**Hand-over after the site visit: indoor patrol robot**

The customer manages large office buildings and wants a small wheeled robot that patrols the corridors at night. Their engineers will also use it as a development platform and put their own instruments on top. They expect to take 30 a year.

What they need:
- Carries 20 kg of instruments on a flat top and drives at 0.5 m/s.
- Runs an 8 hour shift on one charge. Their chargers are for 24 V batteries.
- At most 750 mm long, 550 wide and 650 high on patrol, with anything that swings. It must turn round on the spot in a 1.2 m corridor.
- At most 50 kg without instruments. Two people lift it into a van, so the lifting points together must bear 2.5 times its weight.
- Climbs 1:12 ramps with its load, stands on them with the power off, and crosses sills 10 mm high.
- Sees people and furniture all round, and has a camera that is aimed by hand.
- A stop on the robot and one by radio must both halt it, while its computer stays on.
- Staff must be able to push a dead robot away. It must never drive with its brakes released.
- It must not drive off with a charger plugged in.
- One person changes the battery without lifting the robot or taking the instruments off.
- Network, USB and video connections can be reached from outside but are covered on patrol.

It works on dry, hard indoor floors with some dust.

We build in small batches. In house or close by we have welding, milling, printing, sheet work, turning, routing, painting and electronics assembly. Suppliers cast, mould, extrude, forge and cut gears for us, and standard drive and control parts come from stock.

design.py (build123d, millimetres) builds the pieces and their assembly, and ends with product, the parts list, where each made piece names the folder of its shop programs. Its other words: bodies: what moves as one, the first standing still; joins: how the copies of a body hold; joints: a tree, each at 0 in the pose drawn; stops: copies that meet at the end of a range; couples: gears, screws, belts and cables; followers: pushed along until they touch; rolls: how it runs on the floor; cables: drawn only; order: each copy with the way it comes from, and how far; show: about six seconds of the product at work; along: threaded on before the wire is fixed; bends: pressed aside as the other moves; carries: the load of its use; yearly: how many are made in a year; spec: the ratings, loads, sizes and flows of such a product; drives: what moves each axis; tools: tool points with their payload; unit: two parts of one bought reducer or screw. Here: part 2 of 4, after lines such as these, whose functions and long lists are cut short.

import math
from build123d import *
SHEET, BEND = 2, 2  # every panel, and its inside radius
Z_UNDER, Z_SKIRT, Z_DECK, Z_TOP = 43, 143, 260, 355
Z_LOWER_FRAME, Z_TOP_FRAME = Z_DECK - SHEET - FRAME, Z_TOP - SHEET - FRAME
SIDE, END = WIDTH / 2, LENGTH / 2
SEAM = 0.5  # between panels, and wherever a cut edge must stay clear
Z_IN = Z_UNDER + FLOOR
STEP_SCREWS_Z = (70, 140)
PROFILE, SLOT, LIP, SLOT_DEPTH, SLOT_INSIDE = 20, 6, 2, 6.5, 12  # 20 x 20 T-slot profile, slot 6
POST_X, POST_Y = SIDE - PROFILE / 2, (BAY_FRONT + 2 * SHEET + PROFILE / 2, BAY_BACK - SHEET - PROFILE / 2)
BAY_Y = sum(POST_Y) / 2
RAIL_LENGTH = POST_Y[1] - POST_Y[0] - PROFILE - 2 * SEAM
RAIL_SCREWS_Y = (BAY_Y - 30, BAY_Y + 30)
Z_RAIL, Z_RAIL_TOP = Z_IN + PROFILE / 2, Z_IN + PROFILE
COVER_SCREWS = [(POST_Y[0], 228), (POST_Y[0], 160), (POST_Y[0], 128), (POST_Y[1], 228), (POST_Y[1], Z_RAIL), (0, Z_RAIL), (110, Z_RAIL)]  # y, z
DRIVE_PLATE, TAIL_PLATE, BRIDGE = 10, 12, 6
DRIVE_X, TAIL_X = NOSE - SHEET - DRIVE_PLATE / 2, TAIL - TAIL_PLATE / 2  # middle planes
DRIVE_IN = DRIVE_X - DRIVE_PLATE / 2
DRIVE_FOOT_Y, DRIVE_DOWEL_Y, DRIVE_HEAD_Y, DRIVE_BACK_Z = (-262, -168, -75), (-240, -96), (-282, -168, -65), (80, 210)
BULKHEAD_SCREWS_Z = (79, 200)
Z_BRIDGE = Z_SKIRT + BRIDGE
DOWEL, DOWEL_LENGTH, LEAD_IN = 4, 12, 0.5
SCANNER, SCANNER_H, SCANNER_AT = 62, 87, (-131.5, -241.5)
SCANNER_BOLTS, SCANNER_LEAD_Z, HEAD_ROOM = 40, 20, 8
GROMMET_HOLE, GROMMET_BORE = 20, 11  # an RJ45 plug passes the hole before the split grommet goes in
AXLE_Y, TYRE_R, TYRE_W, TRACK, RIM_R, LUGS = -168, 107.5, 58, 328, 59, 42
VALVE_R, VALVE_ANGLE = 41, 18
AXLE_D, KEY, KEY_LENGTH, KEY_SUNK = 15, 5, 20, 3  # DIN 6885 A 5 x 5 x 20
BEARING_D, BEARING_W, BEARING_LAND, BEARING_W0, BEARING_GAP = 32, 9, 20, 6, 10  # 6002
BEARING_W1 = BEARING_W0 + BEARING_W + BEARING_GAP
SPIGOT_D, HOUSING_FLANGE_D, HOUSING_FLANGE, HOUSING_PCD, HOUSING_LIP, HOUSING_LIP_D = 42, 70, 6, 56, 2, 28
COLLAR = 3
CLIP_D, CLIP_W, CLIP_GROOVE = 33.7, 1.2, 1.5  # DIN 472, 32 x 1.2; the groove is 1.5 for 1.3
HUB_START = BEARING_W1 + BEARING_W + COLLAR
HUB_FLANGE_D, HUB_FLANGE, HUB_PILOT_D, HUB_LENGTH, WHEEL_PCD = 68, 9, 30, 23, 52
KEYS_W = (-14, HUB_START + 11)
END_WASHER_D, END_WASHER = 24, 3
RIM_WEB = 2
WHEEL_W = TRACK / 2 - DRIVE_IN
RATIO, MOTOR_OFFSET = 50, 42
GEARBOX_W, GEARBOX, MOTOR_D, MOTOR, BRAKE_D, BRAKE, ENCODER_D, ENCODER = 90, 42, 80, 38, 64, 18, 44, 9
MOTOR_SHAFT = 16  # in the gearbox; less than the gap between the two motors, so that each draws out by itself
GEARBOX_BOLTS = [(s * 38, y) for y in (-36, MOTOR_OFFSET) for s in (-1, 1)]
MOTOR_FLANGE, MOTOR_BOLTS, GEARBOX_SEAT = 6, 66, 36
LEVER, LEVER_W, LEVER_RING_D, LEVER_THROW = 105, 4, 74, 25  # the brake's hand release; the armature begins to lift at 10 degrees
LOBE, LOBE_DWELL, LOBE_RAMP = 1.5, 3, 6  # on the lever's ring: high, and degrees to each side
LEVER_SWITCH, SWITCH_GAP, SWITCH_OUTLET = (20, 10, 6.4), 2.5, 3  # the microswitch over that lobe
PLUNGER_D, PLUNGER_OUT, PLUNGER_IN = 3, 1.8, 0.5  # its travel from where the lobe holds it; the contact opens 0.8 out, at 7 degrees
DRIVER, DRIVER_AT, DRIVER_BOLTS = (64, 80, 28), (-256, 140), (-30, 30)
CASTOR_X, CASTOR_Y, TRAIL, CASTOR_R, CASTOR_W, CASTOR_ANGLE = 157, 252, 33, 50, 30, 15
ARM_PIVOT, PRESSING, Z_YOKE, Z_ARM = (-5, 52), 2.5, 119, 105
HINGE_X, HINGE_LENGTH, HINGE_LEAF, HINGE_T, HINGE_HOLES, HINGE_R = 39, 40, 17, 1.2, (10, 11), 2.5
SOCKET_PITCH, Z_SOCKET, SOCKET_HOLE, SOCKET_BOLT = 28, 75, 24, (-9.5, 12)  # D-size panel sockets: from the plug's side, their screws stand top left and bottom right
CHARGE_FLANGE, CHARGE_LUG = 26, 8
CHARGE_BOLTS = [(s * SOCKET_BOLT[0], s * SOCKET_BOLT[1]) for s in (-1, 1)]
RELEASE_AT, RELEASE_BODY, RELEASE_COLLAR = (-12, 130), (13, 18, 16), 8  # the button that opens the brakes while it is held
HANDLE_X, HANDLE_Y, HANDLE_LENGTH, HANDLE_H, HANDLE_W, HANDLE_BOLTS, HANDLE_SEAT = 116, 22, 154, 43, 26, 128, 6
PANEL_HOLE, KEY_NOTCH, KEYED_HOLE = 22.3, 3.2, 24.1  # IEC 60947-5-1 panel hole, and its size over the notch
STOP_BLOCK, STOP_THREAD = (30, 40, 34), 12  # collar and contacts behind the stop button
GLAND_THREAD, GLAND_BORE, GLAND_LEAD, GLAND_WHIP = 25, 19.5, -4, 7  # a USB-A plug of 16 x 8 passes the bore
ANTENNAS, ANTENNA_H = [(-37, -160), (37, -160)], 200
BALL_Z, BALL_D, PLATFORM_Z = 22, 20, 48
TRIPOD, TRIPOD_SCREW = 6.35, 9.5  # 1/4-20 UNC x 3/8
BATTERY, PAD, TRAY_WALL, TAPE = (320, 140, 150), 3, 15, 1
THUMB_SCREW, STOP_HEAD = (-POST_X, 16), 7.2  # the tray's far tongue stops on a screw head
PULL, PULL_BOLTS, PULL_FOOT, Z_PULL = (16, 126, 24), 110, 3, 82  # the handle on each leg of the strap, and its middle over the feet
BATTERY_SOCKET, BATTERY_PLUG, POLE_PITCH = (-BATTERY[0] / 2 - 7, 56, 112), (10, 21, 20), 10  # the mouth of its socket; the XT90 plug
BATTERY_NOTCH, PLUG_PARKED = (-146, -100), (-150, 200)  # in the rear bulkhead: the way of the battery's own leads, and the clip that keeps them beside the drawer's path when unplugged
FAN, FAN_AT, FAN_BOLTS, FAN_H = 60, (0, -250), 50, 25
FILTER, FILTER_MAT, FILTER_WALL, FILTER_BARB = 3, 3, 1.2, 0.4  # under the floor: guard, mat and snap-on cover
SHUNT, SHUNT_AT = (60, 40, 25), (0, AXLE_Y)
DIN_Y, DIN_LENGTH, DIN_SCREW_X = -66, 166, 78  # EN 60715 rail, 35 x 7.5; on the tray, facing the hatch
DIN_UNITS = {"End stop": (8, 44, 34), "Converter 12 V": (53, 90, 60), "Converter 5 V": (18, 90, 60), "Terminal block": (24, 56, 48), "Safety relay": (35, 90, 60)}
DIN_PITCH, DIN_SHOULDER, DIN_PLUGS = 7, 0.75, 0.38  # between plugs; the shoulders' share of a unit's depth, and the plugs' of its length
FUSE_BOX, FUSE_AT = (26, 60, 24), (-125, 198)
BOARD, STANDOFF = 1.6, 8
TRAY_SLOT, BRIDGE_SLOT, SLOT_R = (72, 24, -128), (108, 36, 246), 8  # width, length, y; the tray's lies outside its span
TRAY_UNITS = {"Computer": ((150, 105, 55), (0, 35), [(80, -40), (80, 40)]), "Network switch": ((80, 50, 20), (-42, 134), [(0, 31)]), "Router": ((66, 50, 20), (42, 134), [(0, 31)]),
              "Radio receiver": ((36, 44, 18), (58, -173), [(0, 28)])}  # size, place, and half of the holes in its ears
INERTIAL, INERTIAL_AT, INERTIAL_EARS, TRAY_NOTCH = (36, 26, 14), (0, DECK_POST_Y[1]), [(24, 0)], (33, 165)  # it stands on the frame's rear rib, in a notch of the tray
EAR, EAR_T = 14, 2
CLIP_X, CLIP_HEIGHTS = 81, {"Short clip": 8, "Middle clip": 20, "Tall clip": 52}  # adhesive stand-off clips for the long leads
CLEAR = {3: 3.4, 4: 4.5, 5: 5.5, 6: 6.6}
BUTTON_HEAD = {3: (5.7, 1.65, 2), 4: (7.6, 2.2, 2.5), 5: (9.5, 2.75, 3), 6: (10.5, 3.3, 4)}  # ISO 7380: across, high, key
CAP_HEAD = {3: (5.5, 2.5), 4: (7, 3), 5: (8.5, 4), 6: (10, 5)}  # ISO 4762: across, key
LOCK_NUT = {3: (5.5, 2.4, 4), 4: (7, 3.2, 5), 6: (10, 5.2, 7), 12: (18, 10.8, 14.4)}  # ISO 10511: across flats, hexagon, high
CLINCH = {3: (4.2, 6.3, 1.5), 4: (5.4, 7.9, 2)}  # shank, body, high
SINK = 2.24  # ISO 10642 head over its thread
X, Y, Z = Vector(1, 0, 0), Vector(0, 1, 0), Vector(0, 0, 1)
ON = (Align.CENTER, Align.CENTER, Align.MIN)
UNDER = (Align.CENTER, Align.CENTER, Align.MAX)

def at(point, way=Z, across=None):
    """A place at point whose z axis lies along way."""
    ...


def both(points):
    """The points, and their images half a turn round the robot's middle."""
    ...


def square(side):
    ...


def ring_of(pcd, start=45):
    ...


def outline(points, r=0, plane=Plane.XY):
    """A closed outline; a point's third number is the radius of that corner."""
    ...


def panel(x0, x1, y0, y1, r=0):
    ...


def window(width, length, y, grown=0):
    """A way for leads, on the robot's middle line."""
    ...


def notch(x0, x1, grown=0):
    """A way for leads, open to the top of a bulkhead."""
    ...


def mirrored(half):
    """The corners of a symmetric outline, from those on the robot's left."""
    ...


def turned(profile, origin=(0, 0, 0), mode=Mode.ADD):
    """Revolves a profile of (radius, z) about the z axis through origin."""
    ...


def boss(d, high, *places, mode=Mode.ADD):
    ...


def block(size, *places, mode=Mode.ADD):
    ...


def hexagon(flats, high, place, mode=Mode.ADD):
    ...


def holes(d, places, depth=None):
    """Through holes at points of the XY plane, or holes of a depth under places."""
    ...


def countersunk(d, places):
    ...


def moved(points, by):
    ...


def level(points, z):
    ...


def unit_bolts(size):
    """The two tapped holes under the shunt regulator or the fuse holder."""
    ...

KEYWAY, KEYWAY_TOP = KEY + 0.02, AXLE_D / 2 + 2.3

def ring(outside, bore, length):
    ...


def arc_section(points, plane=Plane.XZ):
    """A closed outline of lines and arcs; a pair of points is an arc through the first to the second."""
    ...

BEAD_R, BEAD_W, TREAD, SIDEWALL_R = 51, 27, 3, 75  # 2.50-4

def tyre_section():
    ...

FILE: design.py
def air_section(less=0):
    w, inner = BEAD_W - 8.5 - less, BEAD_R + less
    return arc_section([(inner, -w), (RIM_R, -w), ((78, -w - 6), (94 - less, -w - 1)), ((100 - less, 0), (94 - less, w + 1)), ((78, w + 6), (RIM_R, w)), (inner, w)])


def make_tyre():
    wave = [(-3.5, 4), ((0.5, 8), (0.2, 13)), ((-0.8, 18), (3, 31)), (6, 31), ((2, 18), (3, 13)), ((3.4, 8), (2.5, 4))]
    with BuildPart() as groove:  # between two blocks
        extrude(arc_section(wave, Plane.YZ.offset(85)), 25, dir=X)
        extrude(arc_section([(TYRE_R - TREAD, 0), ((101.5, 16), (88, 32)), (112, 32), (112, 0)]), 10, both=True, mode=Mode.INTERSECT)
    with BuildPart() as part:
        revolve(tyre_section(), Axis.Z)
        turned([(TYRE_R - 1.5, -0.8), (TYRE_R + 1, -0.8), (TYRE_R + 1, 0.8), (TYRE_R - 1.5, 0.8)], mode=Mode.SUBTRACT)
        for s in (-1, 1):  # the ring on each sidewall
            turned([(r, s * (TYRE_W / 2 + z)) for r, z in ((SIDEWALL_R, -0.6), (SIDEWALL_R + 1, -0.6), (SIDEWALL_R + 1, 1), (SIDEWALL_R, 1))], mode=Mode.SUBTRACT)
        revolve(air_section(), Axis.Z, mode=Mode.SUBTRACT)
        with PolarLocations(0, LUGS, start_angle=180 / LUGS):
            add([groove.part, groove.part.rotate(Axis.X, 180)], mode=Mode.SUBTRACT)
    return part.part


VALVE_Z, VALVE_TIP = 11, 41
VALVE = Rot(0, 0, -VALVE_ANGLE) * at((VALVE_R, 0, VALVE_Z), X)


def make_inner_tube():
    """With its bent valve and cap."""
    with BuildPart() as part:
        revolve(air_section(), Axis.Z)
        boss(6, BEAD_R + 2 - VALVE_R + 3.5, VALVE * Pos(0, 0, -3.5))
        turned([(0, VALVE_Z - 4), (3.5, VALVE_Z - 4), (3.5, 25), (4.5, 25), (4.5, VALVE_TIP - 1), (3.5, VALVE_TIP), (0, VALVE_TIP)], (VALVE.position.X, VALVE.position.Y, 0))
        revolve(air_section(1.2), Axis.Z, mode=Mode.SUBTRACT)
    return part.part


def make_rim():
    """Two pressed halves, welded back to back."""
    dish, lip = BEAD_R - RIM_WEB, BEAD_W + RIM_WEB + 0.5
    outer = [(HUB_PILOT_D / 2, RIM_WEB), (dish - 2, RIM_WEB, 2), (dish, lip, 4), (RIM_R, lip, 1), (RIM_R, BEAD_W), (BEAD_R, BEAD_W)]
    with BuildPart() as part:
        turned(outer + [(p[0], -p[1], *p[2:]) for p in outer[::-1]])
        holes(CLEAR[6], ring_of(WHEEL_PCD))
        boss(6.4, RIM_R - VALVE_R, VALVE, mode=Mode.SUBTRACT)
    return part.part


# Bought: gearmotor. z runs inward from the drive plate, and the motor lies toward +y

Z_SHAFT, Z_BRAKE, Z_ENCODER = GEARBOX - MOTOR_SHAFT, GEARBOX + MOTOR, GEARBOX + MOTOR + BRAKE
OUTPUT_D, GEAR_D, INPUT_D, ROTOR_SHAFT, SHAFT_FLAT, OUTLET = 25, 69.6, 14, 8, 3.5, 5
MOTOR_SCREWS = moved(square(MOTOR_BOLTS), (0, MOTOR_OFFSET))
MOTOR_AXIS = (0, MOTOR_OFFSET, 0)
Z_LEVER = Z_BRAKE + 0.5
LOBE_R = LEVER_RING_D / 2 + LOBE
ON_LOBE = at((0, MOTOR_OFFSET + LOBE_R, Z_LEVER + LEVER_W / 2), Y)  # the tip of the switch's plunger


def on_motor(z):
    return (0, MOTOR_OFFSET, z)


def make_gearbox():
    with BuildPart() as part:
        extrude(panel(-GEARBOX_W / 2, GEARBOX_W / 2, -GEARBOX_W / 2, MOTOR_OFFSET + GEARBOX_W / 2, 9), GEARBOX)
        turned([(0, -2.5), (SPIGOT_D / 2 - 0.5, -2.5), (SPIGOT_D / 2 - 0.03, -2), (SPIGOT_D / 2 - 0.03, 0), (0, 0)])
        boss(OUTPUT_D + 0.1, 39, (0, 0, -2.5), mode=Mode.SUBTRACT)
        boss(GEAR_D + 3, 14.2, (0, 0, 9.9), mode=Mode.SUBTRACT)
        boss(50, 14.2, on_motor(9.9), mode=Mode.SUBTRACT)
        boss(INPUT_D + 0.1, GEARBOX, on_motor(4), mode=Mode.SUBTRACT)
        boss(36, 2.5, on_motor(GEARBOX - 2.5), mode=Mode.SUBTRACT)
        boss(INPUT_D + 6.1, 6.2, on_motor(27.9), mode=Mode.SUBTRACT)
        holes(CLEAR[6], GEARBOX_BOLTS)
        holes(11, [(*p, GEARBOX) for p in GEARBOX_BOLTS], GEARBOX - GEARBOX_SEAT)
        holes(5, [(*p, GEARBOX) for p in MOTOR_SCREWS], 12)
    return part.part


def make_gearbox_input():
    """Its bore has a flat for the motor's shaft."""
    with BuildPart() as part:
        boss(INPUT_D, GEARBOX - 7, on_motor(4.1))
        boss(INPUT_D + 6, 6, on_motor(28))
        boss(ROTOR_SHAFT + 0.02, GEARBOX, on_motor(Z_SHAFT - 1), mode=Mode.SUBTRACT)
        block((5, 1.5, MOTOR_SHAFT - 3), (0, MOTOR_OFFSET + SHAFT_FLAT + 0.76, Z_SHAFT - 1))
    return part.part


def make_gearbox_output():
    """The hollow shaft with its gear."""
    with BuildPart() as part:
        boss(OUTPUT_D, 38.5, (0, 0, -2.5))
        boss(GEAR_D, 14, (0, 0, 10))
        holes(AXLE_D, [(0, 0)])
        block((KEYWAY, KEYWAY_TOP, 40), (0, KEYWAY_TOP / 2, -3), mode=Mode.SUBTRACT)
    return part.part


def can(d, z, high, room, walls, outlet_d):
    """A round case on the motor's axis, with an outlet on top."""
    with BuildPart() as part:
        boss(d, high, on_motor(z))
        chamfer(part.edges().filter_by(GeomType.CIRCLE).sort_by(Axis.Z)[-1], 1)
        boss(outlet_d, OUTLET + 3, at((0, MOTOR_OFFSET + d / 2 - 3, z + high / 2), Y))
        boss(room, high - 2 * walls, on_motor(z + walls), mode=Mode.SUBTRACT)
        boss(ROTOR_SHAFT + 0.1, high - (walls if d == ENCODER_D else 0), on_motor(z), mode=Mode.SUBTRACT)
    return part.part


def make_motor_case():
    with BuildPart() as part:
        extrude(Pos(*on_motor(GEARBOX)) * panel(-MOTOR_D / 2 - 1, MOTOR_D / 2 + 1, -MOTOR_D / 2 - 1, MOTOR_D / 2 + 1, 7), MOTOR_FLANGE)
        holes(MOTOR_D - 4, [MOTOR_AXIS])
        add(can(MOTOR_D, GEARBOX, MOTOR, MOTOR_D - 8, 4, 11))
        add(Pos(*on_motor(GEARBOX - 2)) * ring(35.95, ROTOR_SHAFT + 0.1, 2))
        holes(CLEAR[5], MOTOR_SCREWS)
        wide, high, thick = LEVER_SWITCH
        block((wide, 3, SWITCH_GAP + high), ON_LOBE * Pos(0, thick / 2 + 1.5))  # the lug that carries the lever's switch
    return part.part


def make_motor_stator():
    with BuildPart() as part:
        boss(MOTOR_D - 8, MOTOR - 16, on_motor(GEARBOX + 8))
        holes(40.4, [MOTOR_AXIS])
        with Locations(MOTOR_AXIS), PolarLocations(25, 12):
            Box(12, 4, 200, mode=Mode.SUBTRACT)
    return part.part


def make_motor_rotor():
    """Shaft, magnets, brake disc and code wheel."""
    with BuildPart() as part:
        boss(ROTOR_SHAFT, Z_ENCODER + 6 - Z_SHAFT, on_motor(Z_SHAFT))
        block((6, 2, MOTOR_SHAFT - 3), (0, MOTOR_OFFSET + SHAFT_FLAT + 1, Z_SHAFT), mode=Mode.SUBTRACT)
        boss(40, MOTOR - 16, on_motor(GEARBOX + 8))
        boss(48, 3, on_motor(Z_BRAKE + BRAKE / 2 - 1.5))
        boss(28, 1, on_motor(Z_ENCODER + 4))
    return part.part


LUG_ANGLE = 10


def lugs(r, angle, mode):
    """Two sectors round the brake, above and below, where its lever's ring runs."""
    with BuildPart() as sector:
        revolve(outline([(BRAKE_D / 2 - 1, 0), (r, 0), (r, LEVER_W), (BRAKE_D / 2 - 1, LEVER_W)], plane=Plane.XZ), Axis.Z, angle)
    with Locations(on_motor(Z_LEVER)), PolarLocations(0, 2, start_angle=90 - angle / 2):
        add(sector.part, mode=mode)


def make_motor_brake():
    with BuildPart() as part:
        add(can(BRAKE_D, Z_BRAKE, BRAKE, 50, BRAKE / 2 - 1.7, 8))
        lugs(BRAKE_D / 2 + 2, LUG_ANGLE, Mode.ADD)
    return part.part


def make_brake_lever():
    """Thrown either way, its cam ring lifts the armature and latches; the cams inside the brake are left out"""
    polar = lambda r, angle: (r * math.sin(math.radians(angle)), r * math.cos(math.radians(angle)))
    foot = LOBE_DWELL + LOBE_RAMP
    lobe = arc_section([(0, 0), polar(LEVER_RING_D / 2, foot), polar(LOBE_R, LOBE_DWELL), ((0, LOBE_R), polar(LOBE_R, -LOBE_DWELL)), polar(LEVER_RING_D / 2, -foot)], Plane.XY)
    with BuildPart() as part:
        with BuildSketch(Plane(on_motor(Z_LEVER))):
            Circle(LEVER_RING_D / 2)
            with PolarLocations(0, 2):  # two lobes, so that the lever may point either way
                add(lobe)
            with Locations((LEVER / 2, 0)):
                SlotOverall(LEVER, 10)
            Circle(BRAKE_D / 2 + 0.05, mode=Mode.SUBTRACT)
        extrude(amount=LEVER_W)
        lugs(BRAKE_D / 2 + 2.2, LUG_ANGLE + 2 * LEVER_THROW, Mode.SUBTRACT)
    return part.part


PLUNGER_COLLAR = (PLUNGER_D + 1.4, 1, SWITCH_GAP + 1 + PLUNGER_OUT)  # across, thick, and from the tip


def make_lever_switch():
    """Its contact is closed only while the lobe holds the plunger in: a thrown lever, a loose switch or a broken lead opens it. z points away from the lobe."""
    wide, high, thick = LEVER_SWITCH
    across, collar, start = PLUNGER_COLLAR
    with BuildPart() as part:
        block((wide, thick, high), (0, 0, SWITCH_GAP))
        boss(5, SWITCH_OUTLET, (0, 0, SWITCH_GAP + high))
        boss(3.8, 1.3, *[at((x, -thick / 2, SWITCH_GAP + high - 3), -Y) for x in (-4.75, 4.75)])  # its two screws
        boss(PLUNGER_D + 0.1, 1, (0, 0, SWITCH_GAP), mode=Mode.SUBTRACT)
        boss(across + 0.1, PLUNGER_OUT + collar + PLUNGER_IN, (0, 0, start - PLUNGER_OUT), mode=Mode.SUBTRACT)
    return part.part


def make_switch_plunger():
    """The contact's own spring presses it out, and is left out"""
    r, (across, collar, start) = PLUNGER_D / 2, PLUNGER_COLLAR
    with BuildPart() as part:
        with Locations((0, 0, r)):
            Sphere(r)
        boss(PLUNGER_D, start - r, (0, 0, r))
        boss(across, collar, (0, 0, start))
    return part.part


def make_motor_encoder():
    return can(ENCODER_D, Z_ENCODER, ENCODER, 36, 2, 7)


DRIVER_PLUGS, DRIVER_PLUG_Z, PLUG = (21, 7, -7, -21), 12, 8  # motor, brake, encoder, bus; how far a plug stands out


def make_motor_driver():
    """Its back lies in XY; four plugs on top and the supply plug below."""
    w, high, deep = DRIVER
    with BuildPart() as part:
        block(DRIVER, (0, 0))
        for x in (-24, -16, 16, 24):
            block((3, high, 6), (x, 0, deep - 6), mode=Mode.SUBTRACT)
        block((10, 14, PLUG), *[at((x, high / 2, DRIVER_PLUG_Z), Y) for x in DRIVER_PLUGS], at((0, -high / 2, DRIVER_PLUG_Z), -Y))
        holes(CLEAR[4], [(0, y) for y in DRIVER_BOLTS])
    return part.part


# Bought: cushion castor, on the floor under its swivel; it trails toward +y.

STEM = 25
ARM_X = CASTOR_W / 2 + 2
YOKE_X = ARM_X + PRESSING + 0.5
YOKE_DIMPLES, ARM_RIB = [(-3, 83), (-11, 79)], ((22, 69), (27, 83))  # the rib's middle and one end


def make_castor_stem():
    with BuildPart() as part:
        turned([(0, Z_YOKE - 6), (16, Z_YOKE - 6), (16, Z_YOKE - PRESSING - 0.1), (7, Z_YOKE - PRESSING - 0.1), (7, Z_YOKE + 0.1), (23.5, Z_YOKE + 0.1), (23.5, Z_YOKE + 7, 2),
                (19, Z_YOKE + 8), (17, Z_YOKE + 12), (6, Z_YOKE + 12), (6, Z_SKIRT + STEM - 1), (5, Z_SKIRT + STEM), (0, Z_SKIRT + STEM)])
        hexagon(21, Z_SKIRT - Z_YOKE - 12, Pos(0, 0, Z_YOKE + 12))
    return part.part


def make_castor_yoke():
    cheek = [(-29, Z_YOKE + 1, 6), (-33, 98, 20), (-19, 40, 9), (6, 42, 9), (20, 108), (16, Z_YOKE + 1)]
    with BuildPart() as part:
        extrude(outline(cheek, plane=Plane.YZ), 40, both=True)
        turned([(0, 108), (34, 108), (32, 114), (26, Z_YOKE + 1), (0, Z_YOKE + 1)], (0, 3, 0))
        x = YOKE_X + PRESSING
        extrude(outline([(-x, 30), (x, 30), (x, Z_YOKE, 4), (-x, Z_YOKE, 4)], plane=Plane.XZ), 50, both=True, mode=Mode.INTERSECT)
        extrude(outline([(-24, 30), (60, 30), (60, 108), (33, 108), (28, Z_YOKE - PRESSING), (-25, Z_YOKE - PRESSING), (-30, 100), (-40, 100), (-40, 30)], plane=Plane.YZ), YOKE_X, both=True, mode=Mode.SUBTRACT)
        holes(14.1, [(0, 0)])
        for s in (-1, 1):  # pivot bolts and stop rivets
            pivot = at((s * (YOKE_X + PRESSING), *ARM_PIVOT), s * X)
            hexagon(11, 4, pivot)
            boss(6, YOKE_X + PRESSING - ARM_X + 6, at((s * ARM_X, *ARM_PIVOT), s * X))
            boss(7, 1, at((s * (YOKE_X + PRESSING), -19, 98), s * X))
            boss(3.5, 0.8, *[at((s * (YOKE_X + PRESSING), *p), s * X) for p in YOKE_DIMPLES])
    return part.part


def make_castor_arm():
    cheek = [(ARM_PIVOT[0] - 10, 41, 8), (TRAIL + 12, 39, 10), (TRAIL + 8, 62, 10), (TRAIL + 2, 76, 14), (TRAIL + 12, Z_ARM), (10, Z_ARM), (ARM_PIVOT[0] - 9, 60, 8)]
    with BuildPart() as part:
        extrude(outline(cheek, plane=Plane.YZ), ARM_X + PRESSING, both=True)
        block((2 * ARM_X, 200, Z_ARM - PRESSING), (0, 0), mode=Mode.SUBTRACT)
        x = ARM_X + PRESSING
        extrude(arc_section([(-x, TRAIL), (x, TRAIL), (x, TRAIL + 12), ((0, TRAIL + 19), (-x, TRAIL + 12))], Plane.XY.offset(Z_ARM - PRESSING)), PRESSING, dir=Z)
        holes(6.1, [at((0, *ARM_PIVOT), X)])
        boss(8, 2 * x + 10, at((-x - 5, TRAIL, CASTOR_R), X))
        for s in (-1, 1):
            hexagon(11, 4, at((s * x, TRAIL, CASTOR_R), s * X))
            with BuildSketch(Plane.YZ.offset(s * x)):  # a pressed rib
                SlotCenterPoint(*ARM_RIB, 6)
            extrude(amount=s, taper=45)
    return part.part


def make_castor_cushion():
    with BuildPart() as part:
        boss(10, Z_YOKE - PRESSING - Z_ARM, (0, 22.5, Z_ARM))
    return part.part


def make_castor_wheel():
    """z lies along its axle."""
    w = CASTOR_W / 2
    half = [(4.05, ARM_X - 0.2), (9, ARM_X - 0.2), (10, w), (35, w - 1.5), (35.5, w - 4), (37, w - 4), (37.5, w - 1), (42, w - 1)]
    with BuildPart() as part:
        turned(half + [(r, -z) for r, z in half[::-1]])
    return part.part


def make_castor_tyre():
    w = CASTOR_W / 2 - 1
    with BuildPart() as part:
        revolve(arc_section([(42, -w), (45, -w), ((47.3, 1 - w), (48.5, 3 - w)), ((CASTOR_R, 0), (48.5, w - 3)), ((47.3, w - 1), (45, w)), (42, w)]), Axis.Z)
    return part.part


# Bought: what stands on the decks. Each has its origin on the deck, and its front toward -y.

def make_scanner():
    half = SCANNER / 2
    with BuildPart() as part:
        extrude(panel(-half, half, -half, half, 4), 19)
        with PolarLocations(half, 4), GridLocations(0, 6.5, 1, 8):  # cooling ribs
            Box(2.4, 3.2, 17, align=ON, mode=Mode.SUBTRACT)
        with BuildSketch(Plane.XY.offset(19)):
            RectangleRounded(SCANNER - 3, SCANNER - 3, 7)
        extrude(amount=24)
        chamfer(part.faces().sort_by(Axis.Z)[-1].edges(), 2)
        boss(8, 24, *level(square(SCANNER - 4), 19), mode=Mode.SUBTRACT)  # a flute at each corner
        turned([(0, 43), (27, 43), (25, 73), (28, 73), (28, SCANNER_H, 3), (0, SCANNER_H)])  # window and cap
        boss(3, 1.5, *[at((x, -27, 77), -Y) for x in (-5, 5)])  # pilot lights
        block((14, 8, 2.5), at((0, half - 1.5, SCANNER_LEAD_Z), Y))  # outlet
        holes(3, [at((*p, 0), -Z) for p in square(SCANNER_BOLTS)], 8)
    return part.part


def handle_body():
    end = HANDLE_LENGTH / 2
    with BuildPart() as part:
        extrude(outline([(-end, 0), (end, 0), (end - 19, HANDLE_H + 0.5, 9), (19 - end, HANDLE_H + 0.5, 9)], plane=Plane.YZ), HANDLE_W, both=True)
        extrude(arch(HANDLE_W, HANDLE_H), end + 1, both=True, mode=Mode.INTERSECT)
    return part.part


def arch(width, high):
    r = width / 2 - 1
    return arc_section([(-width / 2, 0), (width / 2, 0), (r, high - r), ((0, high), (-r, high - r))])


def cap_room():
    """What a cap takes of the handle's +y end."""
    end, back = HANDLE_LENGTH / 2, HANDLE_BOLTS / 2 - 6
    with BuildPart() as part:
        extrude(outline([(back, HANDLE_SEAT), (end - 6, HANDLE_SEAT), (end - 3, 0), (end + 1, 0), (end + 1, HANDLE_H), (back, HANDLE_H)], plane=Plane.YZ), HANDLE_W, both=True)
        extrude(arch(HANDLE_W - 7, HANDLE_H - 2), end + 2, both=True, mode=Mode.INTERSECT)
    return part.part


def make_handle():
    with BuildPart() as part:
        add(handle_body())
        extrude(outline([(-48, -1), (48, -1), (41, 28, 8), (-41, 28, 8)], plane=Plane.YZ), HANDLE_W, both=True, mode=Mode.SUBTRACT)
        with PolarLocations(0, 2):
            add(cap_room(), mode=Mode.SUBTRACT)
        holes(CLEAR[6], [(0, s * HANDLE_BOLTS / 2, HANDLE_SEAT) for s in (-1, 1)], HANDLE_SEAT)
    return part.part


def make_handle_cap():
    with BuildPart() as part:
        add(handle_body())
        add(cap_room(), mode=Mode.INTERSECT)
        block((11, 11.5, 6.3), (0, HANDLE_BOLTS / 2 - 0.5, HANDLE_SEAT), mode=Mode.SUBTRACT)
    return part.part


def make_lamp_base():
    with BuildPart() as part:
        turned([(0, -18), (11, -18), (11, 0), (27.5, 0), (28, 26), (0, 26)])
        block((30, 10, 5), (0, -27, 3), mode=Mode.SUBTRACT)  # sounder's slot
        boss(24, 20, (0, 0, 26))  # LED tower
    return part.part


def make_lamp_lens():
    with BuildPart() as part:
        turned([(26, 26), (28, 26), (27, 45, 150), (23.5, 71, 5), (0, 72), (0, 70), (21.7, 69, 3), (25, 45)])
    return part.part


def make_stop_button():
    """Its key sits in the plate's notch, and takes the twist that resets it."""
    with BuildPart() as part:
        turned([(0, -STOP_THREAD - 8), (10.5, -STOP_THREAD - 8), (10.5, -STOP_THREAD), (11, -STOP_THREAD), (11, 0), (13.2, 0), (13.5, 9), (0, 9)])
        block((KEY_NOTCH - 0.2, 3, SHEET - 0.2), (0, KEYED_HOLE - PANEL_HOLE / 2 - 1.7, 0.2 - SHEET))
    return part.part


def make_stop_contacts():
    """The collar with two break contacts, which latches on the button's barrel."""
    with BuildPart() as part:
        block(STOP_BLOCK, (0, 0, -STOP_THREAD - STOP_BLOCK[2]))
        holes(21.04, [(0, 0, -STOP_THREAD)], 8)
    return part.part


def make_stop_mushroom():
    with BuildPart() as part:
        turned([(0, 9), (14.5, 9), (15, 13), (22, 13.5, 1.5), (22, 19.5, 3), (0, 21.5)])
        with PolarLocations(24.5, 8):  # grip
            Cylinder(3.5, 30, align=ON, mode=Mode.SUBTRACT)
    return part.part


def make_reset_button():
    with BuildPart() as part:
        turned([(0, -26), (7, -26), (7, -12), (8, -12), (8, 0), (9.5, 0), (9, 3), (7, 3), (7, 7, 1), (0, 7)])
    return part.part


def make_antenna():
    with BuildPart() as part:
        turned([(0, -14), (2, -14), (2, -10), (TRIPOD / 2, -10), (TRIPOD / 2, 0), (6.5, 0), (6.5, 20), (5.5, 20), (5.5, 21.5), (6.5, 21.5), (6.5, 45), (6, 45.5), (6.5, 46),
                (6.2, 125, 200), (2.6, 163, 150), (3, ANTENNA_H, 2.5), (0, ANTENNA_H)])
    return part.part


def make_whip_antenna():
    with BuildPart() as part:
        revolve(arc_section([(0, 0), (13.5, 0), (13.5, 3), ((6, 10), (3.2, 26)), (1.6, 28), (1.4, 39), (0.6, 40), (0.6, 73), (1.3, 73), (1.3, 83), (0, 84)]), Axis.Z)
    return part.part


def make_cable_gland():
    with BuildPart() as part:
        turned([(GLAND_BORE / 2, -12), (GLAND_THREAD / 2, -12), (GLAND_THREAD / 2, 0), (20, 0), (20, 7, 3.4), (GLAND_BORE / 2, 7)])
    return part.part


def make_gland_insert():
    """Rubber, and slit: it is put round the webcam's lead once the plug has passed the gland. The whip's plug stands beside its cone."""
    with BuildPart() as part:
        boss(GLAND_BORE, 19, (0, 0, -12))
        turned([(0, 7), (7.5, 7), (4.5, 22), (0, 22)], (GLAND_LEAD, 0, 0))
        holes(3.5, [(GLAND_LEAD, 0)])
        holes(4, [(GLAND_WHIP, 0)])
        block((10, 0.2, 34), (GLAND_LEAD - 5, 0, -12), mode=Mode.SUBTRACT)
    return part.part


def make_whip_plug():
    with BuildPart() as part:
        boss(4, 25, (0, 0, -15))
        hexagon(6, 6, Pos(0, 0, 7))
        block((6, 6, 7), (0, 0, 13))
        boss(4.5, 9, at((0, 0, 16.5), (1, 1, 0), Z))
    return part.part


def make_ball_head():
    with BuildPart() as part:
        turned([(0, 0), (14.5, 0), (14.5, 4), (14, 4), (14, 5), (15, 5), (15, BALL_Z + 3), (13, BALL_Z + 5), (0, BALL_Z + 5)])
        with Locations((0, 0, BALL_Z)):
            Sphere(BALL_D / 2 + 0.05, mode=Mode.SUBTRACT)
        holes(TRIPOD, [at((0, 0, 0), -Z)], 8)
        knob = at((0, -14, 11), -Y)  # the clamp's wing knob
        boss(8, 5, knob)
        boss(12, 9, knob * Pos(0, 0, 5))
        with BuildSketch(Plane(knob * Pos(0, 0, 7))):
            SlotOverall(22, 4.5, rotation=-15)
        extrude(amount=6)
    return part.part


def make_ball_stem():
    with BuildPart() as part:
        with Locations((0, 0, BALL_Z)):
            Sphere(BALL_D / 2)
        boss(7.5, 14, (0, 0, BALL_Z + 5))
        boss(TRIPOD, PLATFORM_Z - BALL_Z - 19 + 4.5, (0, 0, BALL_Z + 19))
    return part.part


def make_ball_platform():
    with BuildPart() as part:
        turned([(TRIPOD / 2, BALL_Z + 19), (9, BALL_Z + 19), (10, BALL_Z + 20), (10, PLATFORM_Z), (TRIPOD / 2, PLATFORM_Z)])
    return part.part


WEBCAM_W, WEBCAM_H, WEBCAM_FRONT, WEBCAM_BACK, WEBCAM_Z = 94, 28, -20, 4, 33  # from its tripod thread
LIGHT_X, LIGHT_W, LIGHT_BOW, LIGHT_DEEP = 25.5, 1.5, 2.8, 1
WEBCAM_LIGHTS = [Pos(0, WEBCAM_FRONT, WEBCAM_Z) * Rot(0, turn, 0) for turn in (0, 180)]


def make_webcam_light():
    """One of the two curved light guides beside the glass, about the middle of the lens."""
    inner, outer, end = LIGHT_X, LIGHT_X + LIGHT_W, WEBCAM_H / 2
    with BuildPart() as part:
        extrude(arc_section([(inner, -end), (outer, -end), ((outer + LIGHT_BOW, 0), (outer, end)), (inner, end), ((inner + LIGHT_BOW, 0), (inner, -end))]), LIGHT_DEEP, dir=Y)
    return part.part


def make_webcam():
    half, low, top = WEBCAM_W / 2, WEBCAM_Z - WEBCAM_H / 2, WEBCAM_Z + WEBCAM_H / 2
    with BuildPart() as part:
        extrude(arc_section([(-30, WEBCAM_FRONT), (30, WEBCAM_FRONT), ((40, WEBCAM_FRONT + 4), (half + 1, WEBCAM_FRONT + 10)), (half + 1, WEBCAM_FRONT + 15),
                             ((0, WEBCAM_BACK), (-half - 1, WEBCAM_FRONT + 15)), (-half - 1, WEBCAM_FRONT + 10), ((-40, WEBCAM_FRONT + 4), (-30, WEBCAM_FRONT))], Plane.XY.offset(low)), WEBCAM_H, dir=Z)
        extrude(arc_section([(2.5 - half, low), (half - 2.5, low), ((half, WEBCAM_Z), (half - 2.5, top)), (2.5 - half, top), ((-half, WEBCAM_Z), (2.5 - half, low))]), 30, both=True, mode=Mode.INTERSECT)
        extrude(arc_section([(-25, low + 1.5), (25, low + 1.5), ((27.3, WEBCAM_Z), (25, top - 1.5)), (-25, top - 1.5), ((-27.3, WEBCAM_Z), (-25, low + 1.5))], Plane.XZ.offset(-WEBCAM_FRONT)), 1, dir=Y, mode=Mode.SUBTRACT)
        add([place * make_webcam_light() for place in WEBCAM_LIGHTS], mode=Mode.SUBTRACT)
        for d, depth in ((22, 1.8), (13, 3), (6, 4.5)):  # lens
            holes(d, [at((0, WEBCAM_FRONT, WEBCAM_Z), -Y)], depth)
        holes(1.3, [at((s * x, WEBCAM_FRONT, WEBCAM_Z + z), -Y) for s in (-1, 1) for x in (33, 36, 39) for z in range(-9, 10, 3)], 5.5)  # microphones
        clip = [(WEBCAM_FRONT + 1, low), (WEBCAM_FRONT + 1, 3, 2), (-12, 0), (16, 0), (24, -5, 4), (35, -4, 5), (35, 8, 5), (4, low - 2), (-2, low - 2), (-2, low)]
        extrude(outline(clip, plane=Plane.YZ), 22, both=True)
        extrude(outline([(-10, 9), (26, 3), (26, 4), (-10, 10)], plane=Plane.YZ), 23, both=True, mode=Mode.SUBTRACT)  # between the clip's two legs
        extrude(Plane.XZ.offset(12) * (panel(-23, 23, -1, 8) - panel(-22, 22, 3, low, 5)), 10, dir=-Y, mode=Mode.SUBTRACT)  # the lip's round corners
        block((46, 12, 1.5), (0, WEBCAM_FRONT + 4, low - 1.5), mode=Mode.SUBTRACT)  # under the body, where the clip hinges
        holes(TRIPOD, [at((0, 0, 0), -Z)], 5.5)
    return part.part


# Bought: behind the door. z points out of the connector box.

def make_hinge_leaf(knuckles, side):
    """x lies along the pin, which is the origin; the leaf lies toward side."""
    step = HINGE_LENGTH / 5
    with BuildPart() as part:
        block((HINGE_LENGTH, HINGE_LEAF - HINGE_R - 0.2, HINGE_T), (0, side * (HINGE_LEAF + HINGE_R + 0.2) / 2, -HINGE_R))
        for k in knuckles:
            boss(2 * HINGE_R, step - 0.2, at((k * step - step / 2 + 0.1, 0, 0), X))
            block((step - 0.2, HINGE_R + 0.4, HINGE_T), (k * step, side * (HINGE_R / 2 + 0.2), -HINGE_R))
        boss(2.4 if side > 0 else 2.5, HINGE_LENGTH - 0.2, at((0.1 - HINGE_LENGTH / 2, 0, 0), X), mode=Mode.ADD if side > 0 else Mode.SUBTRACT)
        holes(CLEAR[3], [(s * HINGE_HOLES[0], side * HINGE_HOLES[1]) for s in (-1, 1)])
    return part.part


def make_fixed_leaf():
    return make_hinge_leaf((-2, 0, 2), 1)


def make_door_leaf():
    return make_hinge_leaf((-1, 1), -1)


SOCKET_PLATE = 4


def d_socket(mouth):
    with BuildPart() as part:
        extrude(panel(-13, 13, -15.5, 15.5, 3.5), SHEET)
        boss(SOCKET_HOLE - 0.4, 24, (0, 0, -22))
        boss(21, 3, (0, 0))
        block((14, 10, 6), (0, 0, -28))
        block((*mouth, 10), (0, 0, -7), mode=Mode.SUBTRACT)
        holes(CLEAR[3], both([SOCKET_BOLT]))
    return part.part


def make_socket_plate():
    with BuildPart() as part:
        extrude(panel(-13, 13, -15.5, 15.5, 3.5), SOCKET_PLATE)
        holes(SOCKET_HOLE, [(0, 0)])
        holes(3, both([SOCKET_BOLT]))
    return part.part


def make_network_socket():
    """The rim of its screen stands round the mouth."""
    with BuildPart() as part:
        add(d_socket((12, 11)))
        extrude(Pos(0, 0, 3) * (panel(-7.5, 7.5, -7, 7, 1) - panel(-6, 6, -5.5, 5.5)), 1)
    return part.part


def make_usb_socket():
    return d_socket((13, 5.5))


def make_video_socket():
    return d_socket((14.5, 5))

def make_charging_socket():
    """Its flange has two lugs, top left and bottom right. The contact that the plug opens sits at its back, and passes the panel's hole with it."""
    with BuildPart() as part:
        with BuildSketch():
            Circle(CHARGE_FLANGE / 2)
            with Locations(*CHARGE_BOLTS):
                Circle(CHARGE_LUG / 2)
            with Locations(Rot(0, 0, math.degrees(math.atan2(SOCKET_BOLT[1], SOCKET_BOLT[0])))):
                Rectangle(2 * math.hypot(*SOCKET_BOLT), CHARGE_LUG)
        extrude(amount=SHEET)
        turned([(0, -22), (8, -22), (8, -12), (10, -12), (10, 0), (11, 0), (11, 12), (9, 12), (9, 2), (0, 2)])
        block((6, 3, 9), (0, 8, -22))
        holes(CLEAR[3], CHARGE_BOLTS)
    return part.part


def make_charging_insert():
    with BuildPart() as part:
        boss(18, 9.5, (0, 0, 2))
        holes(2.6, [(s * 4, 0, 11.5) for s in (-1, 1)], 8)
    return part.part


def make_pilot_lamp():
    with BuildPart() as part:
        turned([(0, -20), (3, -20), (3, -10), (4, -10), (4, 0), (5, 0), (5, 1.5), (3, 1.5), (3, 5, 2.5), (0, 5)])
    return part.part


def make_main_switch():
    """A toggle switch; it goes in from behind."""
    with BuildPart() as part:
        block((18, 30, 22), (0, 0, -22 - SHEET))
        turned([(0, -SHEET), (6, -SHEET), (6, 7), (1.6, 7), (2.6, 18, 2), (0, 18)])
    return part.part


def make_release_switch():
    """A push button that springs back, sunk in its collar so that only a fingertip works it; it goes in from behind."""
    rim = RELEASE_COLLAR
    with BuildPart() as part:
        block(RELEASE_BODY, (0, 0, -RELEASE_BODY[2] - SHEET))
        turned([(0, -SHEET), (6, -SHEET), (6, rim), (4.7, rim), (4.7, rim - 3), (4.5, rim - 3), (4.5, rim - 0.5), (0, rim - 0.5)])
    return part.part


# Bought: electrics

PLUG_NOSE, PLUG_GRIP = 10, 0.02


def make_battery():
    """With one keyed socket for its poles and its gauge, the mouth upward; no pole lies bare."""
    x, y, z = BATTERY_SOCKET
    with BuildPart() as part:
        extrude(panel(-BATTERY[0] / 2, BATTERY[0] / 2, -BATTERY[1] / 2, BATTERY[1] / 2, 6), BATTERY[2])
        chamfer(part.faces().sort_by(Axis.Z)[-1].edges(), 2)
        block((20, 24, 25), (x + 3, y, z - 25))
        extrude(Pos(x, y, z - PLUG_NOSE) * plug_nose(), PLUG_NOSE, mode=Mode.SUBTRACT)
    return part.part


def make_battery_pull():
    """A bridge handle along y, on z = 0."""
    wide, long, high = PULL
    leg = PULL_BOLTS / 2 - 7
    with BuildPart() as part:
        extrude(outline(mirrored([(long / 2, 0), (long / 2, PULL_FOOT), (leg, PULL_FOOT), (leg, high, 8)]), plane=Plane.YZ), wide / 2, both=True)
        extrude(panel(6 - leg, leg - 6, -high, high - 6, 4).moved(Plane.YZ.location), wide / 2, both=True, mode=Mode.SUBTRACT)
        holes(CLEAR[4], both([(0, PULL_BOLTS / 2)]))
    return part.part


def make_slide_tape():
    with BuildPart() as part:
        block((PROFILE - 2, RAIL_LENGTH - 2, TAPE), (0, 0))
        holes(6, [(0, THUMB_SCREW[1])])
    return part.part


def plug_nose(tight=0):
    x, y = 4 + tight, 9 + tight
    return outline([(-x, -y), (x, -y), (x, y - 3), (x - 2.5, y), (2.5 - x, y), (-x, y - 3)])


def make_battery_plug():
    with BuildPart() as part:
        block(BATTERY_PLUG, (0, 0))
        extrude(plug_nose(PLUG_GRIP), -PLUG_NOSE)
        holes(5.6, both([(0, POLE_PITCH / 2)]))  # each lead runs down to its contact
        holes(3.1, [(0, 0)])  # the gauge's lead, to the two signal pins
    return part.part


def boxed(size, plugs=(), fins=0, ears=()):
    """A cased unit on z = 0 with its plugs in place. It has ears, or else tapped holes below."""
    with BuildPart() as part:
        extrude(panel(-size[0] / 2, size[0] / 2, -size[1] / 2, size[1] / 2, 3), size[2])
        if fins:
            with Locations((0, 0, size[2])), GridLocations((size[0] - 8) / fins, 0, fins, 1):
                Box(3.5, size[1], 8, align=UNDER, mode=Mode.SUBTRACT)
        for point, way in plugs:
            block((11, 9, PLUG), at(point, way))
        if ears:
            block((EAR, EAR, EAR_T), *both(ears))
            holes(CLEAR[3], both(ears))
        else:
            holes(3, [at((*p, 0), -Z) for p in unit_bolts(size)], 8)
    return part.part


PLUGS = {"Computer": [((-75, -20, 42), -X), ((75, -25, 42), X), ((75, 0, 42), X)] + [((x, 52.5, 42), Y) for x in (-48.5, -1, 11, 35)],
         "Network switch": [((13 * k - 32.5, 0, 20), Z) for k in range(6)],
         "Router": [((x, y, 20), Z) for x, y in ((-22, 12), (-22, -12), (8, -12), (24, -12))],
         "Radio receiver": [((0, y, 18), Z) for y in (-12, 12)], "Inertial sensor": [((-8, 0, INERTIAL[2]), Z)],
         "Shunt regulator": [((0, SHUNT[1] / 2, 10), Y), *[((s * SHUNT[0] / 2, 0, CLIP_HEIGHTS["Short clip"]), s * X) for s in (-1, 1)]],
         "Main fuse": [((0, y, FUSE_BOX[2]), Z) for y in (-14, 20)]}


def tray_unit(name, fins=0):
    size, _, ears = TRAY_UNITS[name]
    return boxed(size, PLUGS[name], fins, ears)


def make_computer():
    return tray_unit("Computer", 18)


def make_network_switch():
    return tray_unit("Network switch")


def make_router():
    return tray_unit("Router")


def make_radio_receiver():
    return tray_unit("Radio receiver")


def make_inertial_sensor():
    return boxed(INERTIAL, PLUGS["Inertial sensor"], ears=INERTIAL_EARS)


def make_shunt_regulator():
    return boxed(SHUNT, PLUGS["Shunt regulator"], 7)


def make_main_fuse():
    return boxed(FUSE_BOX, PLUGS["Main fuse"])


def make_fan():
    with BuildPart() as part:
        extrude(panel(-FAN / 2, FAN / 2, -FAN / 2, FAN / 2, 4), FAN_H)
        holes(FAN - 3, [(0, 0)])
        boss(26, FAN_H - 2, (0, 0, 2))
        with Locations((0, 0, FAN_H - 2)), PolarLocations(0, 2):
            Box(FAN - 2, 3, 2, align=ON, rotation=(0, 0, 0))
        with Locations((0, 0, 12)), PolarLocations(19.5, 7):
            Box(15, 16, 1.2, rotation=(45, 0, 0))
        holes(CLEAR[4], square(FAN_BOLTS))
    return part.part


def filter_square(grown=0):
    return panel(-FAN / 2 - grown, FAN / 2 + grown, -FAN / 2 - grown, FAN / 2 + grown, 4 + grown)


def make_fan_filter():
    """The guard, which stays on the floor plate; z points down from there. The cover's barbs catch behind its rim."""
    with BuildPart() as part:
        extrude(filter_square(-0.5), FILTER)
        extrude(filter_square().moved(Pos(0, 0, FILTER / 2)), FILTER / 2)
        with GridLocations(10, 10, 4, 4):
            Box(8.8, 8.8, FILTER, align=ON, mode=Mode.SUBTRACT)
        countersunk(4, level(square(FAN_BOLTS), FILTER))
    return part.part


def make_filter_mat():
    with BuildPart() as part:
        extrude(filter_square().moved(Pos(0, 0, FILTER)), FILTER_MAT)
    return part.part


def make_filter_cover():
    inner, face = FAN / 2 + 0.1, FILTER + FILTER_MAT
    barb = [(inner, 0.5), (inner, FILTER / 2), (FAN / 2 - FILTER_BARB, FILTER / 2)]
    with BuildPart() as part:
        extrude(filter_square(0.1 + FILTER_WALL).moved(Pos(0, 0, 0.5)), face + FILTER_WALL - 0.5)
        extrude(filter_square(0.1), face, mode=Mode.SUBTRACT)
        with Locations((0, 0, face)), GridLocations(14, 14, 4, 4):
            Box(12.5, 12.5, FILTER_WALL, align=ON, mode=Mode.SUBTRACT)
        for s in (-1, 1):
            extrude(outline([(s * x, z) for x, z in barb], plane=Plane.XZ), 6, both=True)
    return part.part


def make_din_rail():
    """Along x, on z = 0."""
    half = [(13.5, 0), (13.5, 6.5), (17.5, 6.5), (17.5, 7.5), (12.5, 7.5), (12.5, 1)]
    with BuildPart() as part:
        extrude(outline(half + [(-y, z) for y, z in half[::-1]], plane=Plane.YZ), DIN_LENGTH / 2, both=True)
        holes(CLEAR[4], [(s * DIN_SCREW_X, 0) for s in (-1, 1)])
    return part.part


def din_plug(name, column, row):
    """The foot of a plug on a unit's front (-1) or rear (1) shoulder."""
    wide, tall, deep = DIN_UNITS[name]
    return ((column - (wide // DIN_PITCH - 1) / 2) * DIN_PITCH, row * tall * DIN_PLUGS, deep * DIN_SHOULDER)


def din_unit(name, plugs=True):
    """A case that hooks behind the rail's two lips, with keyed plug-in terminals in place on its shoulders."""
    wide, tall, deep = DIN_UNITS[name]
    half = [(14.5, 4.5), (tall / 2, 4.5), (tall / 2, deep * DIN_SHOULDER), (tall / 4, deep * DIN_SHOULDER), (tall / 4, deep)]
    with BuildPart() as part:
        extrude(outline(mirrored(half), plane=Plane.YZ), wide / 2, both=True)
        block((wide, 29, 3), (0, 0, 4.5), mode=Mode.SUBTRACT)
        block((wide, 35.1, 1.05), (0, 0, 6.45), mode=Mode.SUBTRACT)
        if plugs:
            block((DIN_PITCH - 1, 11, PLUG), *[din_plug(name, k, row) for k in range(wide // DIN_PITCH) for row in (-1, 1)])
    return part.part


def make_grommet():
    """Slit on one side, so that it goes round leads that are already laid."""
    with BuildPart() as part:
        r, bore = GROMMET_HOLE / 2, GROMMET_BORE / 2
        turned([(bore, -1.5), (r + 2.5, -1.5), (r + 2.5, 0), (r, 0), (r, SHEET), (r + 2.5, SHEET), (r + 2.5, SHEET + 1.5), (bore, SHEET + 1.5)])
        block((GROMMET_HOLE, 0.2, SHEET + 3), (r, 0, -1.5), mode=Mode.SUBTRACT)
    return part.part


EDGING_GRIP = 0.1


def edging(way, sizes, thickness):
    """A rubber channel round the edge of a way for leads; its lips stand a little closer than the sheet is thick."""
    with BuildPart() as part:
        extrude(Pos(0, 0, -1) * way(*sizes, 3), thickness + 2)
        extrude(Pos(0, 0, -1) * way(*sizes, -1), thickness + 2, mode=Mode.SUBTRACT)
        extrude(Pos(0, 0, EDGING_GRIP) * (way(*sizes, 4) - way(*sizes)), thickness - 2 * EDGING_GRIP, mode=Mode.SUBTRACT)
    return part.part


def make_rear_edging():
    with BuildPart() as part:
        add(edging(notch, BATTERY_NOTCH, SHEET))
        split(bisect_by=Plane.XZ.offset(SEAM - Z_LOWER_FRAME))
    return part.part


def make_tray_edging():
    return edging(window, TRAY_SLOT, SHEET)


def make_bridge_edging():
    return edging(window, BRIDGE_SLOT, BRIDGE)


def cable_clip(name):
    """The lead runs along y through its ring, and goes in at the slit."""
    high = CLIP_HEIGHTS[name]
    with BuildPart() as part:
        block((10, 14, 2), (0, 0))
        block((4, 5, high - 3), (0, 0))
        boss(8.5, 5, at((0, -2.5, high), Y))
        holes(5.5, [at((0, 0, high), Y)])
        block((1.5, 6, 5), (0, 0, high), mode=Mode.SUBTRACT)
    return part.part


# Bought: fasteners

def shank(d, length):
    tip = min(0.12 * d, 0.6)
    return [(0, -length), (d / 2 - tip, -length), (d / 2, tip - length)]


def make_button_screw(d, length):
    across, high, key = BUTTON_HEAD[d]
    with BuildPart() as part:
        revolve(arc_section([*shank(d, length), (d / 2, 0), (across / 2, 0), (across / 2, 0.15 * high), ((0.37 * across, 0.68 * high), (0.21 * across, high)), (0, high)]), Axis.Z)
        hexagon(key, high, Pos(0, 0, 0.4 * high), Mode.SUBTRACT)
    return part.part


def make_cap_screw(d, length):
    across, key = CAP_HEAD[round(d)]
    with BuildPart() as part:
        turned([*shank(d, length), (d / 2, 0), (across / 2, 0), (across / 2, 0.9 * d), (across / 2 - 0.1 * d, d), (0, d)])
        hexagon(key, d, Pos(0, 0, 0.45 * d), Mode.SUBTRACT)
    return part.part


def make_sunk_screw(d, length):
    with BuildPart() as part:
        turned([*shank(d, length), (d / 2, (1 - SINK) * d / 2), (SINK * d / 2, 0), (0, 0)])
        hexagon(BUTTON_HEAD[d][2], d, Pos(0, 0, -0.44 * d), Mode.SUBTRACT)
    return part.part


def make_nut(d, flats, high):
    with BuildPart() as part:
        hexagon(flats, high, Pos())
        holes(d, [(0, 0)])
    return part.part


def make_lock_nut(d):
    flats, hexagon_high, high = LOCK_NUT[d]
    with BuildPart() as part:
        hexagon(flats, hexagon_high, Pos())
        turned([(0, hexagon_high), (0.47 * flats, hexagon_high), (0.4 * flats, high), (0, high)])
        holes(d, [(0, 0)])
    return part.part


def make_clinch_nut(d):
    neck, body, high = CLINCH[d]
    with BuildPart() as part:
        turned([(d / 2, -0.9), (neck / 2, -0.9), (neck / 2, 0), (body / 2, 0), (body / 2, high), (d / 2, high)])
    return part.part


def make_slot_nut():
    """z = 0 is the profile's face; the slot runs along y. A sprung ball presses on the slot's floor and holds the nut where it is put."""
    half = [(2.85, 0.8 - LIP), (2.85, -LIP), (5, -LIP), (5, -LIP - 1.6), (3, -LIP - 3.6)]
    ball, pressed = 1.5, 0.03
    with BuildPart() as part:
        extrude(outline(mirrored(half), plane=Plane.XZ.offset(-8)), 13)
        with Locations((0, 5, ball - SLOT_DEPTH - pressed)):
            Sphere(ball)
        holes(4, [(0, 0)])
    return part.part


def make_thumb_screw():
    """DIN 464, M4 x 10."""
    with BuildPart() as part:
        turned([*shank(4, 10), (2, 0), (4, 0), (4, 6), (8, 6, 0.4), (8, 9.5, 0.4), (0, 9.5)])
    return part.part


def make_clinch_stud():
    """Its head lies flush in the sheet."""
    with BuildPart() as part:
        turned([(r, -z) for r, z in [*shank(4, 12), (2, 0), (0, 0)]])
    return part.part


def make_hex_spacer():
    with BuildPart() as part:
        hexagon(5.5, STANDOFF, Pos())
        boss(3, 5, (0, 0, -5))
        holes(3, [(0, 0, STANDOFF)], 6)
    return part.part


def make_key():
    with BuildPart() as part:
        with BuildSketch():
            SlotOverall(KEY_LENGTH, KEY)
        extrude(amount=KEY)
    return part.part


def make_dowel():
    with BuildPart() as part:
        Cylinder(DOWEL / 2, DOWEL_LENGTH, align=ON)
        chamfer(part.edges().filter_by(GeomType.CIRCLE), 0.4)
    return part.part


def make_circlip():
    with BuildPart() as part:
        Cylinder(CLIP_D / 2, CLIP_W, align=ON)
        holes(28.6, [(0, 0.5)])
        block((5, 10, CLIP_W), (0, 16), mode=Mode.SUBTRACT)
    return part.part


def make_bearing_ring(outside, bore):
    with BuildPart() as part:
        add(ring(outside, bore, BEARING_W))
        chamfer(part.edges().filter_by(GeomType.CIRCLE).filter_by(lambda e: 2 * e.radius in (BEARING_D, AXLE_D)), 0.3)
    return part.part


# Where each copy stands, and the order in which they go in

PLACES, JOINS = {}, []
BODIES = {"body": []}


def copies(name, *places, body=None):
    """Places copies of a piece, and gives their names."""
    known = PLACES.setdefault(name, [])
    names = [f"{name}-{len(known) + k + 1}" for k in range(len(places))]
    known += places
    if body:
        BODIES.setdefault(body, []).extend(names)
    return names


def step(names, way, travel):
    return {"put": names, "from": [round(v, 4) for v in Vector(way)], "travel": travel}


def facing(place):
    return Plane(place).z_dir


def put(name, *places, way=None, travel=60, body=None, press=None):
    """A step that brings copies in against their own z, or from way."""
    names = copies(name, *places, body=body)
    if press:
        JOINS.extend([n, press, "press"] for n in names)
    return step(names, way or facing(places[0]), travel)


def screws(name, points, way, travel=60, body=None):
    return put(name, *[at(p, way) for p in points], travel=travel, body=body)


def group(name, steps, way, travel):
    return [{"group": name, "steps": steps}, step(["@" + name], way, travel)]


def first(name, place, body=None):
    return {"put": copies(name, place, body=body)}


def last(name):
    return f"{name}-{len(PLACES[name])}"


def clips(name, on, *places):
    names = copies(name, *places)
    JOINS.extend([clip, on, "glue"] for clip in names)  # their adhesive pads
    return step(names, facing(places[0]), 60)


SIDES = {"right": -1, "left": 1}


def axle_place(s, w=0):
    return at((s * (DRIVE_IN + w), AXLE_Y, TYRE_R), s * X, s * Y)


def motor_place(s):
    return at((s * DRIVE_IN, AXLE_Y, TYRE_R), -s * X, -s * Y)


def key_place(s, w):
    return axle_place(s, w) * at((0, AXLE_D / 2 - KEY_SUNK, 0), Y, Z)


def drive_unit(side, s):
    wheel, rotor, inward, motor = f"{side} wheel", f"{side} rotor", -s * X, motor_place(s)
    bearing = lambda w: step(copies("Bearing outer ring", axle_place(s, w)) + copies("Bearing inner ring", axle_place(s, w), body=wheel), inward, 50)
    driver = at((s * DRIVE_IN, *DRIVER_AT), inward, -s * Y)
    return group(f"{side} drive", [
        first("Drive plate", at((s * DRIVE_X - DRIVE_PLATE / 2, 0, 0), X)),
        put("Dowel", *[Pos(s * DRIVE_X, y, Z_UNDER + 0.5) for y in DRIVE_DOWEL_Y], way=-Z, travel=20, press=last("Drive plate")),
        put("Bearing housing", axle_place(s)),
        put("Cap screw M5x14", *[axle_place(s, DRIVE_PLATE + HOUSING_FLANGE) * Pos(*p) for p in ring_of(HOUSING_PCD, 0)]),
        bearing(BEARING_W1),
        step(copies("Outer spacer", axle_place(s, BEARING_W0 + BEARING_W)) + copies("Inner spacer", axle_place(s, BEARING_W0 + BEARING_W), body=wheel), inward, 50),
        bearing(BEARING_W0),
        put("Circlip", axle_place(s, BEARING_W0 - CLIP_W), way=inward, travel=20),
        put("Axle", axle_place(s), way=inward, travel=80, body=wheel),
        put("Hub spacer", axle_place(s, HUB_START - COLLAR), body=wheel),
        put("Key", *[key_place(s, w) for w in KEYS_W], travel=200, body=wheel),
        put("Hub", axle_place(s, HUB_START), body=wheel),
        put("End washer", axle_place(s, HUB_START + HUB_LENGTH), body=wheel),
        put("Button screw M6x16", axle_place(s, HUB_START + HUB_LENGTH + END_WASHER), body=wheel),
        step(copies("Gearbox", motor) + copies("Gearbox output", motor, body=wheel) + copies("Gearbox input", motor, body=rotor), inward, 60),
        put("Cap screw M6x45", *[motor * Pos(*p, GEARBOX_SEAT) for p in GEARBOX_BOLTS]),
        put("Motor driver", driver, travel=120),
        put("Cap screw M4x35", *[driver * Pos(0, y, DRIVER[2]) for y in DRIVER_BOLTS], travel=130),
        step([n for name in ("Motor case", "Motor stator", "Motor brake", "Motor encoder") for n in copies(name, motor)] + copies("Motor rotor", motor, body=rotor)
             + copies("Brake lever", motor * Pos(*MOTOR_AXIS) * Rot(0, 0, 90 - 90 * s) * Pos(0, -MOTOR_OFFSET), body=f"{side} brake lever")
             + copies("Lever switch", motor * ON_LOBE) + copies("Switch plunger", motor * ON_LOBE, body=f"{side} switch plunger"), inward, 60),
        put("Cap screw M5x14", *[motor * Pos(*p, GEARBOX + MOTOR_FLANGE) for p in MOTOR_SCREWS], travel=130),
    ], Z, 220)


def road_wheel(side, s):
    wheel, place = f"{side} wheel", axle_place(s, WHEEL_W)
    return [step([n for name in ("Rim", "Tyre", "Inner tube") for n in copies(name, place, body=wheel)], s * X, 80),
            put("Button screw M6x12", *[place * Pos(*p, RIM_WEB) for p in ring_of(WHEEL_PCD)], body=wheel)]


def castor_place(s):
    return Pos(s * CASTOR_X, CASTOR_Y) * Rot(0, 0, CASTOR_ANGLE)


def castor(side, s):
    place, fork = castor_place(s), f"{side} castor fork"
    hub = place * at((0, TRAIL, CASTOR_R), X)
    names = copies("Castor stem", place) + [n for name in ("Castor yoke", "Castor cushion") for n in copies(name, place, body=fork)] + copies("Castor arm", place, body=f"{side} castor arm")
    names += [n for name in ("Castor wheel", "Castor tyre") for n in copies(name, hub, body=f"{side} castor wheel")]
    return [step(names, -Z, 60), put("Washer M12", Pos(s * CASTOR_X, CASTOR_Y, Z_BRIDGE), travel=120), put("Lock nut M12", Pos(s * CASTOR_X, CASTOR_Y, Z_BRIDGE + 2.5), travel=120)]


def slot_nuts(points_and_ways, along, travel):
    """Pushed in from the profile's end, the deepest first."""
    ranked = sorted(points_and_ways, key=lambda pw: Vector(pw[0]).dot(along))
    return [put("Slot nut", at(p, way, along.cross(way)), way=along, travel=travel) for p, way in ranked]


def bay_post(s, y):
    front = y < BAY_Y
    way, heights = (-Y, STEP_SCREWS_Z) if front else (Y, BULKHEAD_SCREWS_Z)
    nuts = [((s * SIDE, y, z), s * X) for at_y, z in COVER_SCREWS if at_y == y] + [((s * POST_X, y + way.Y * PROFILE / 2, z), way) for z in heights]
    return [put("Bay post", Pos(s * POST_X, y, Z_IN), travel=220), *slot_nuts(nuts, Z, 220)]


THUMB_SEAT, STOP_SEAT = (THUMB_SCREW[0], BAY_Y + THUMB_SCREW[1], Z_RAIL_TOP), (POST_X, BAY_Y, Z_RAIL_TOP)


def side_rail(side, s):
    nuts = [((s * SIDE, y, z), s * X) for y, z in COVER_SCREWS if y not in POST_Y] + [((s * POST_X, y, Z_IN), -Z) for y in RAIL_SCREWS_Y]
    nuts += [(point, Z) for point in (THUMB_SEAT, STOP_SEAT) if point[0] * s > 0]
    return group(f"{side} rail", [first("Side rail", at((s * POST_X, BAY_Y - RAIL_LENGTH / 2, Z_RAIL), Y)), *slot_nuts(nuts, Y, 170)], Z, 220)


FAN_SCREWS, FILTER_PLACE = moved(square(FAN_BOLTS), FAN_AT), at((*FAN_AT, Z_UNDER), -Z)
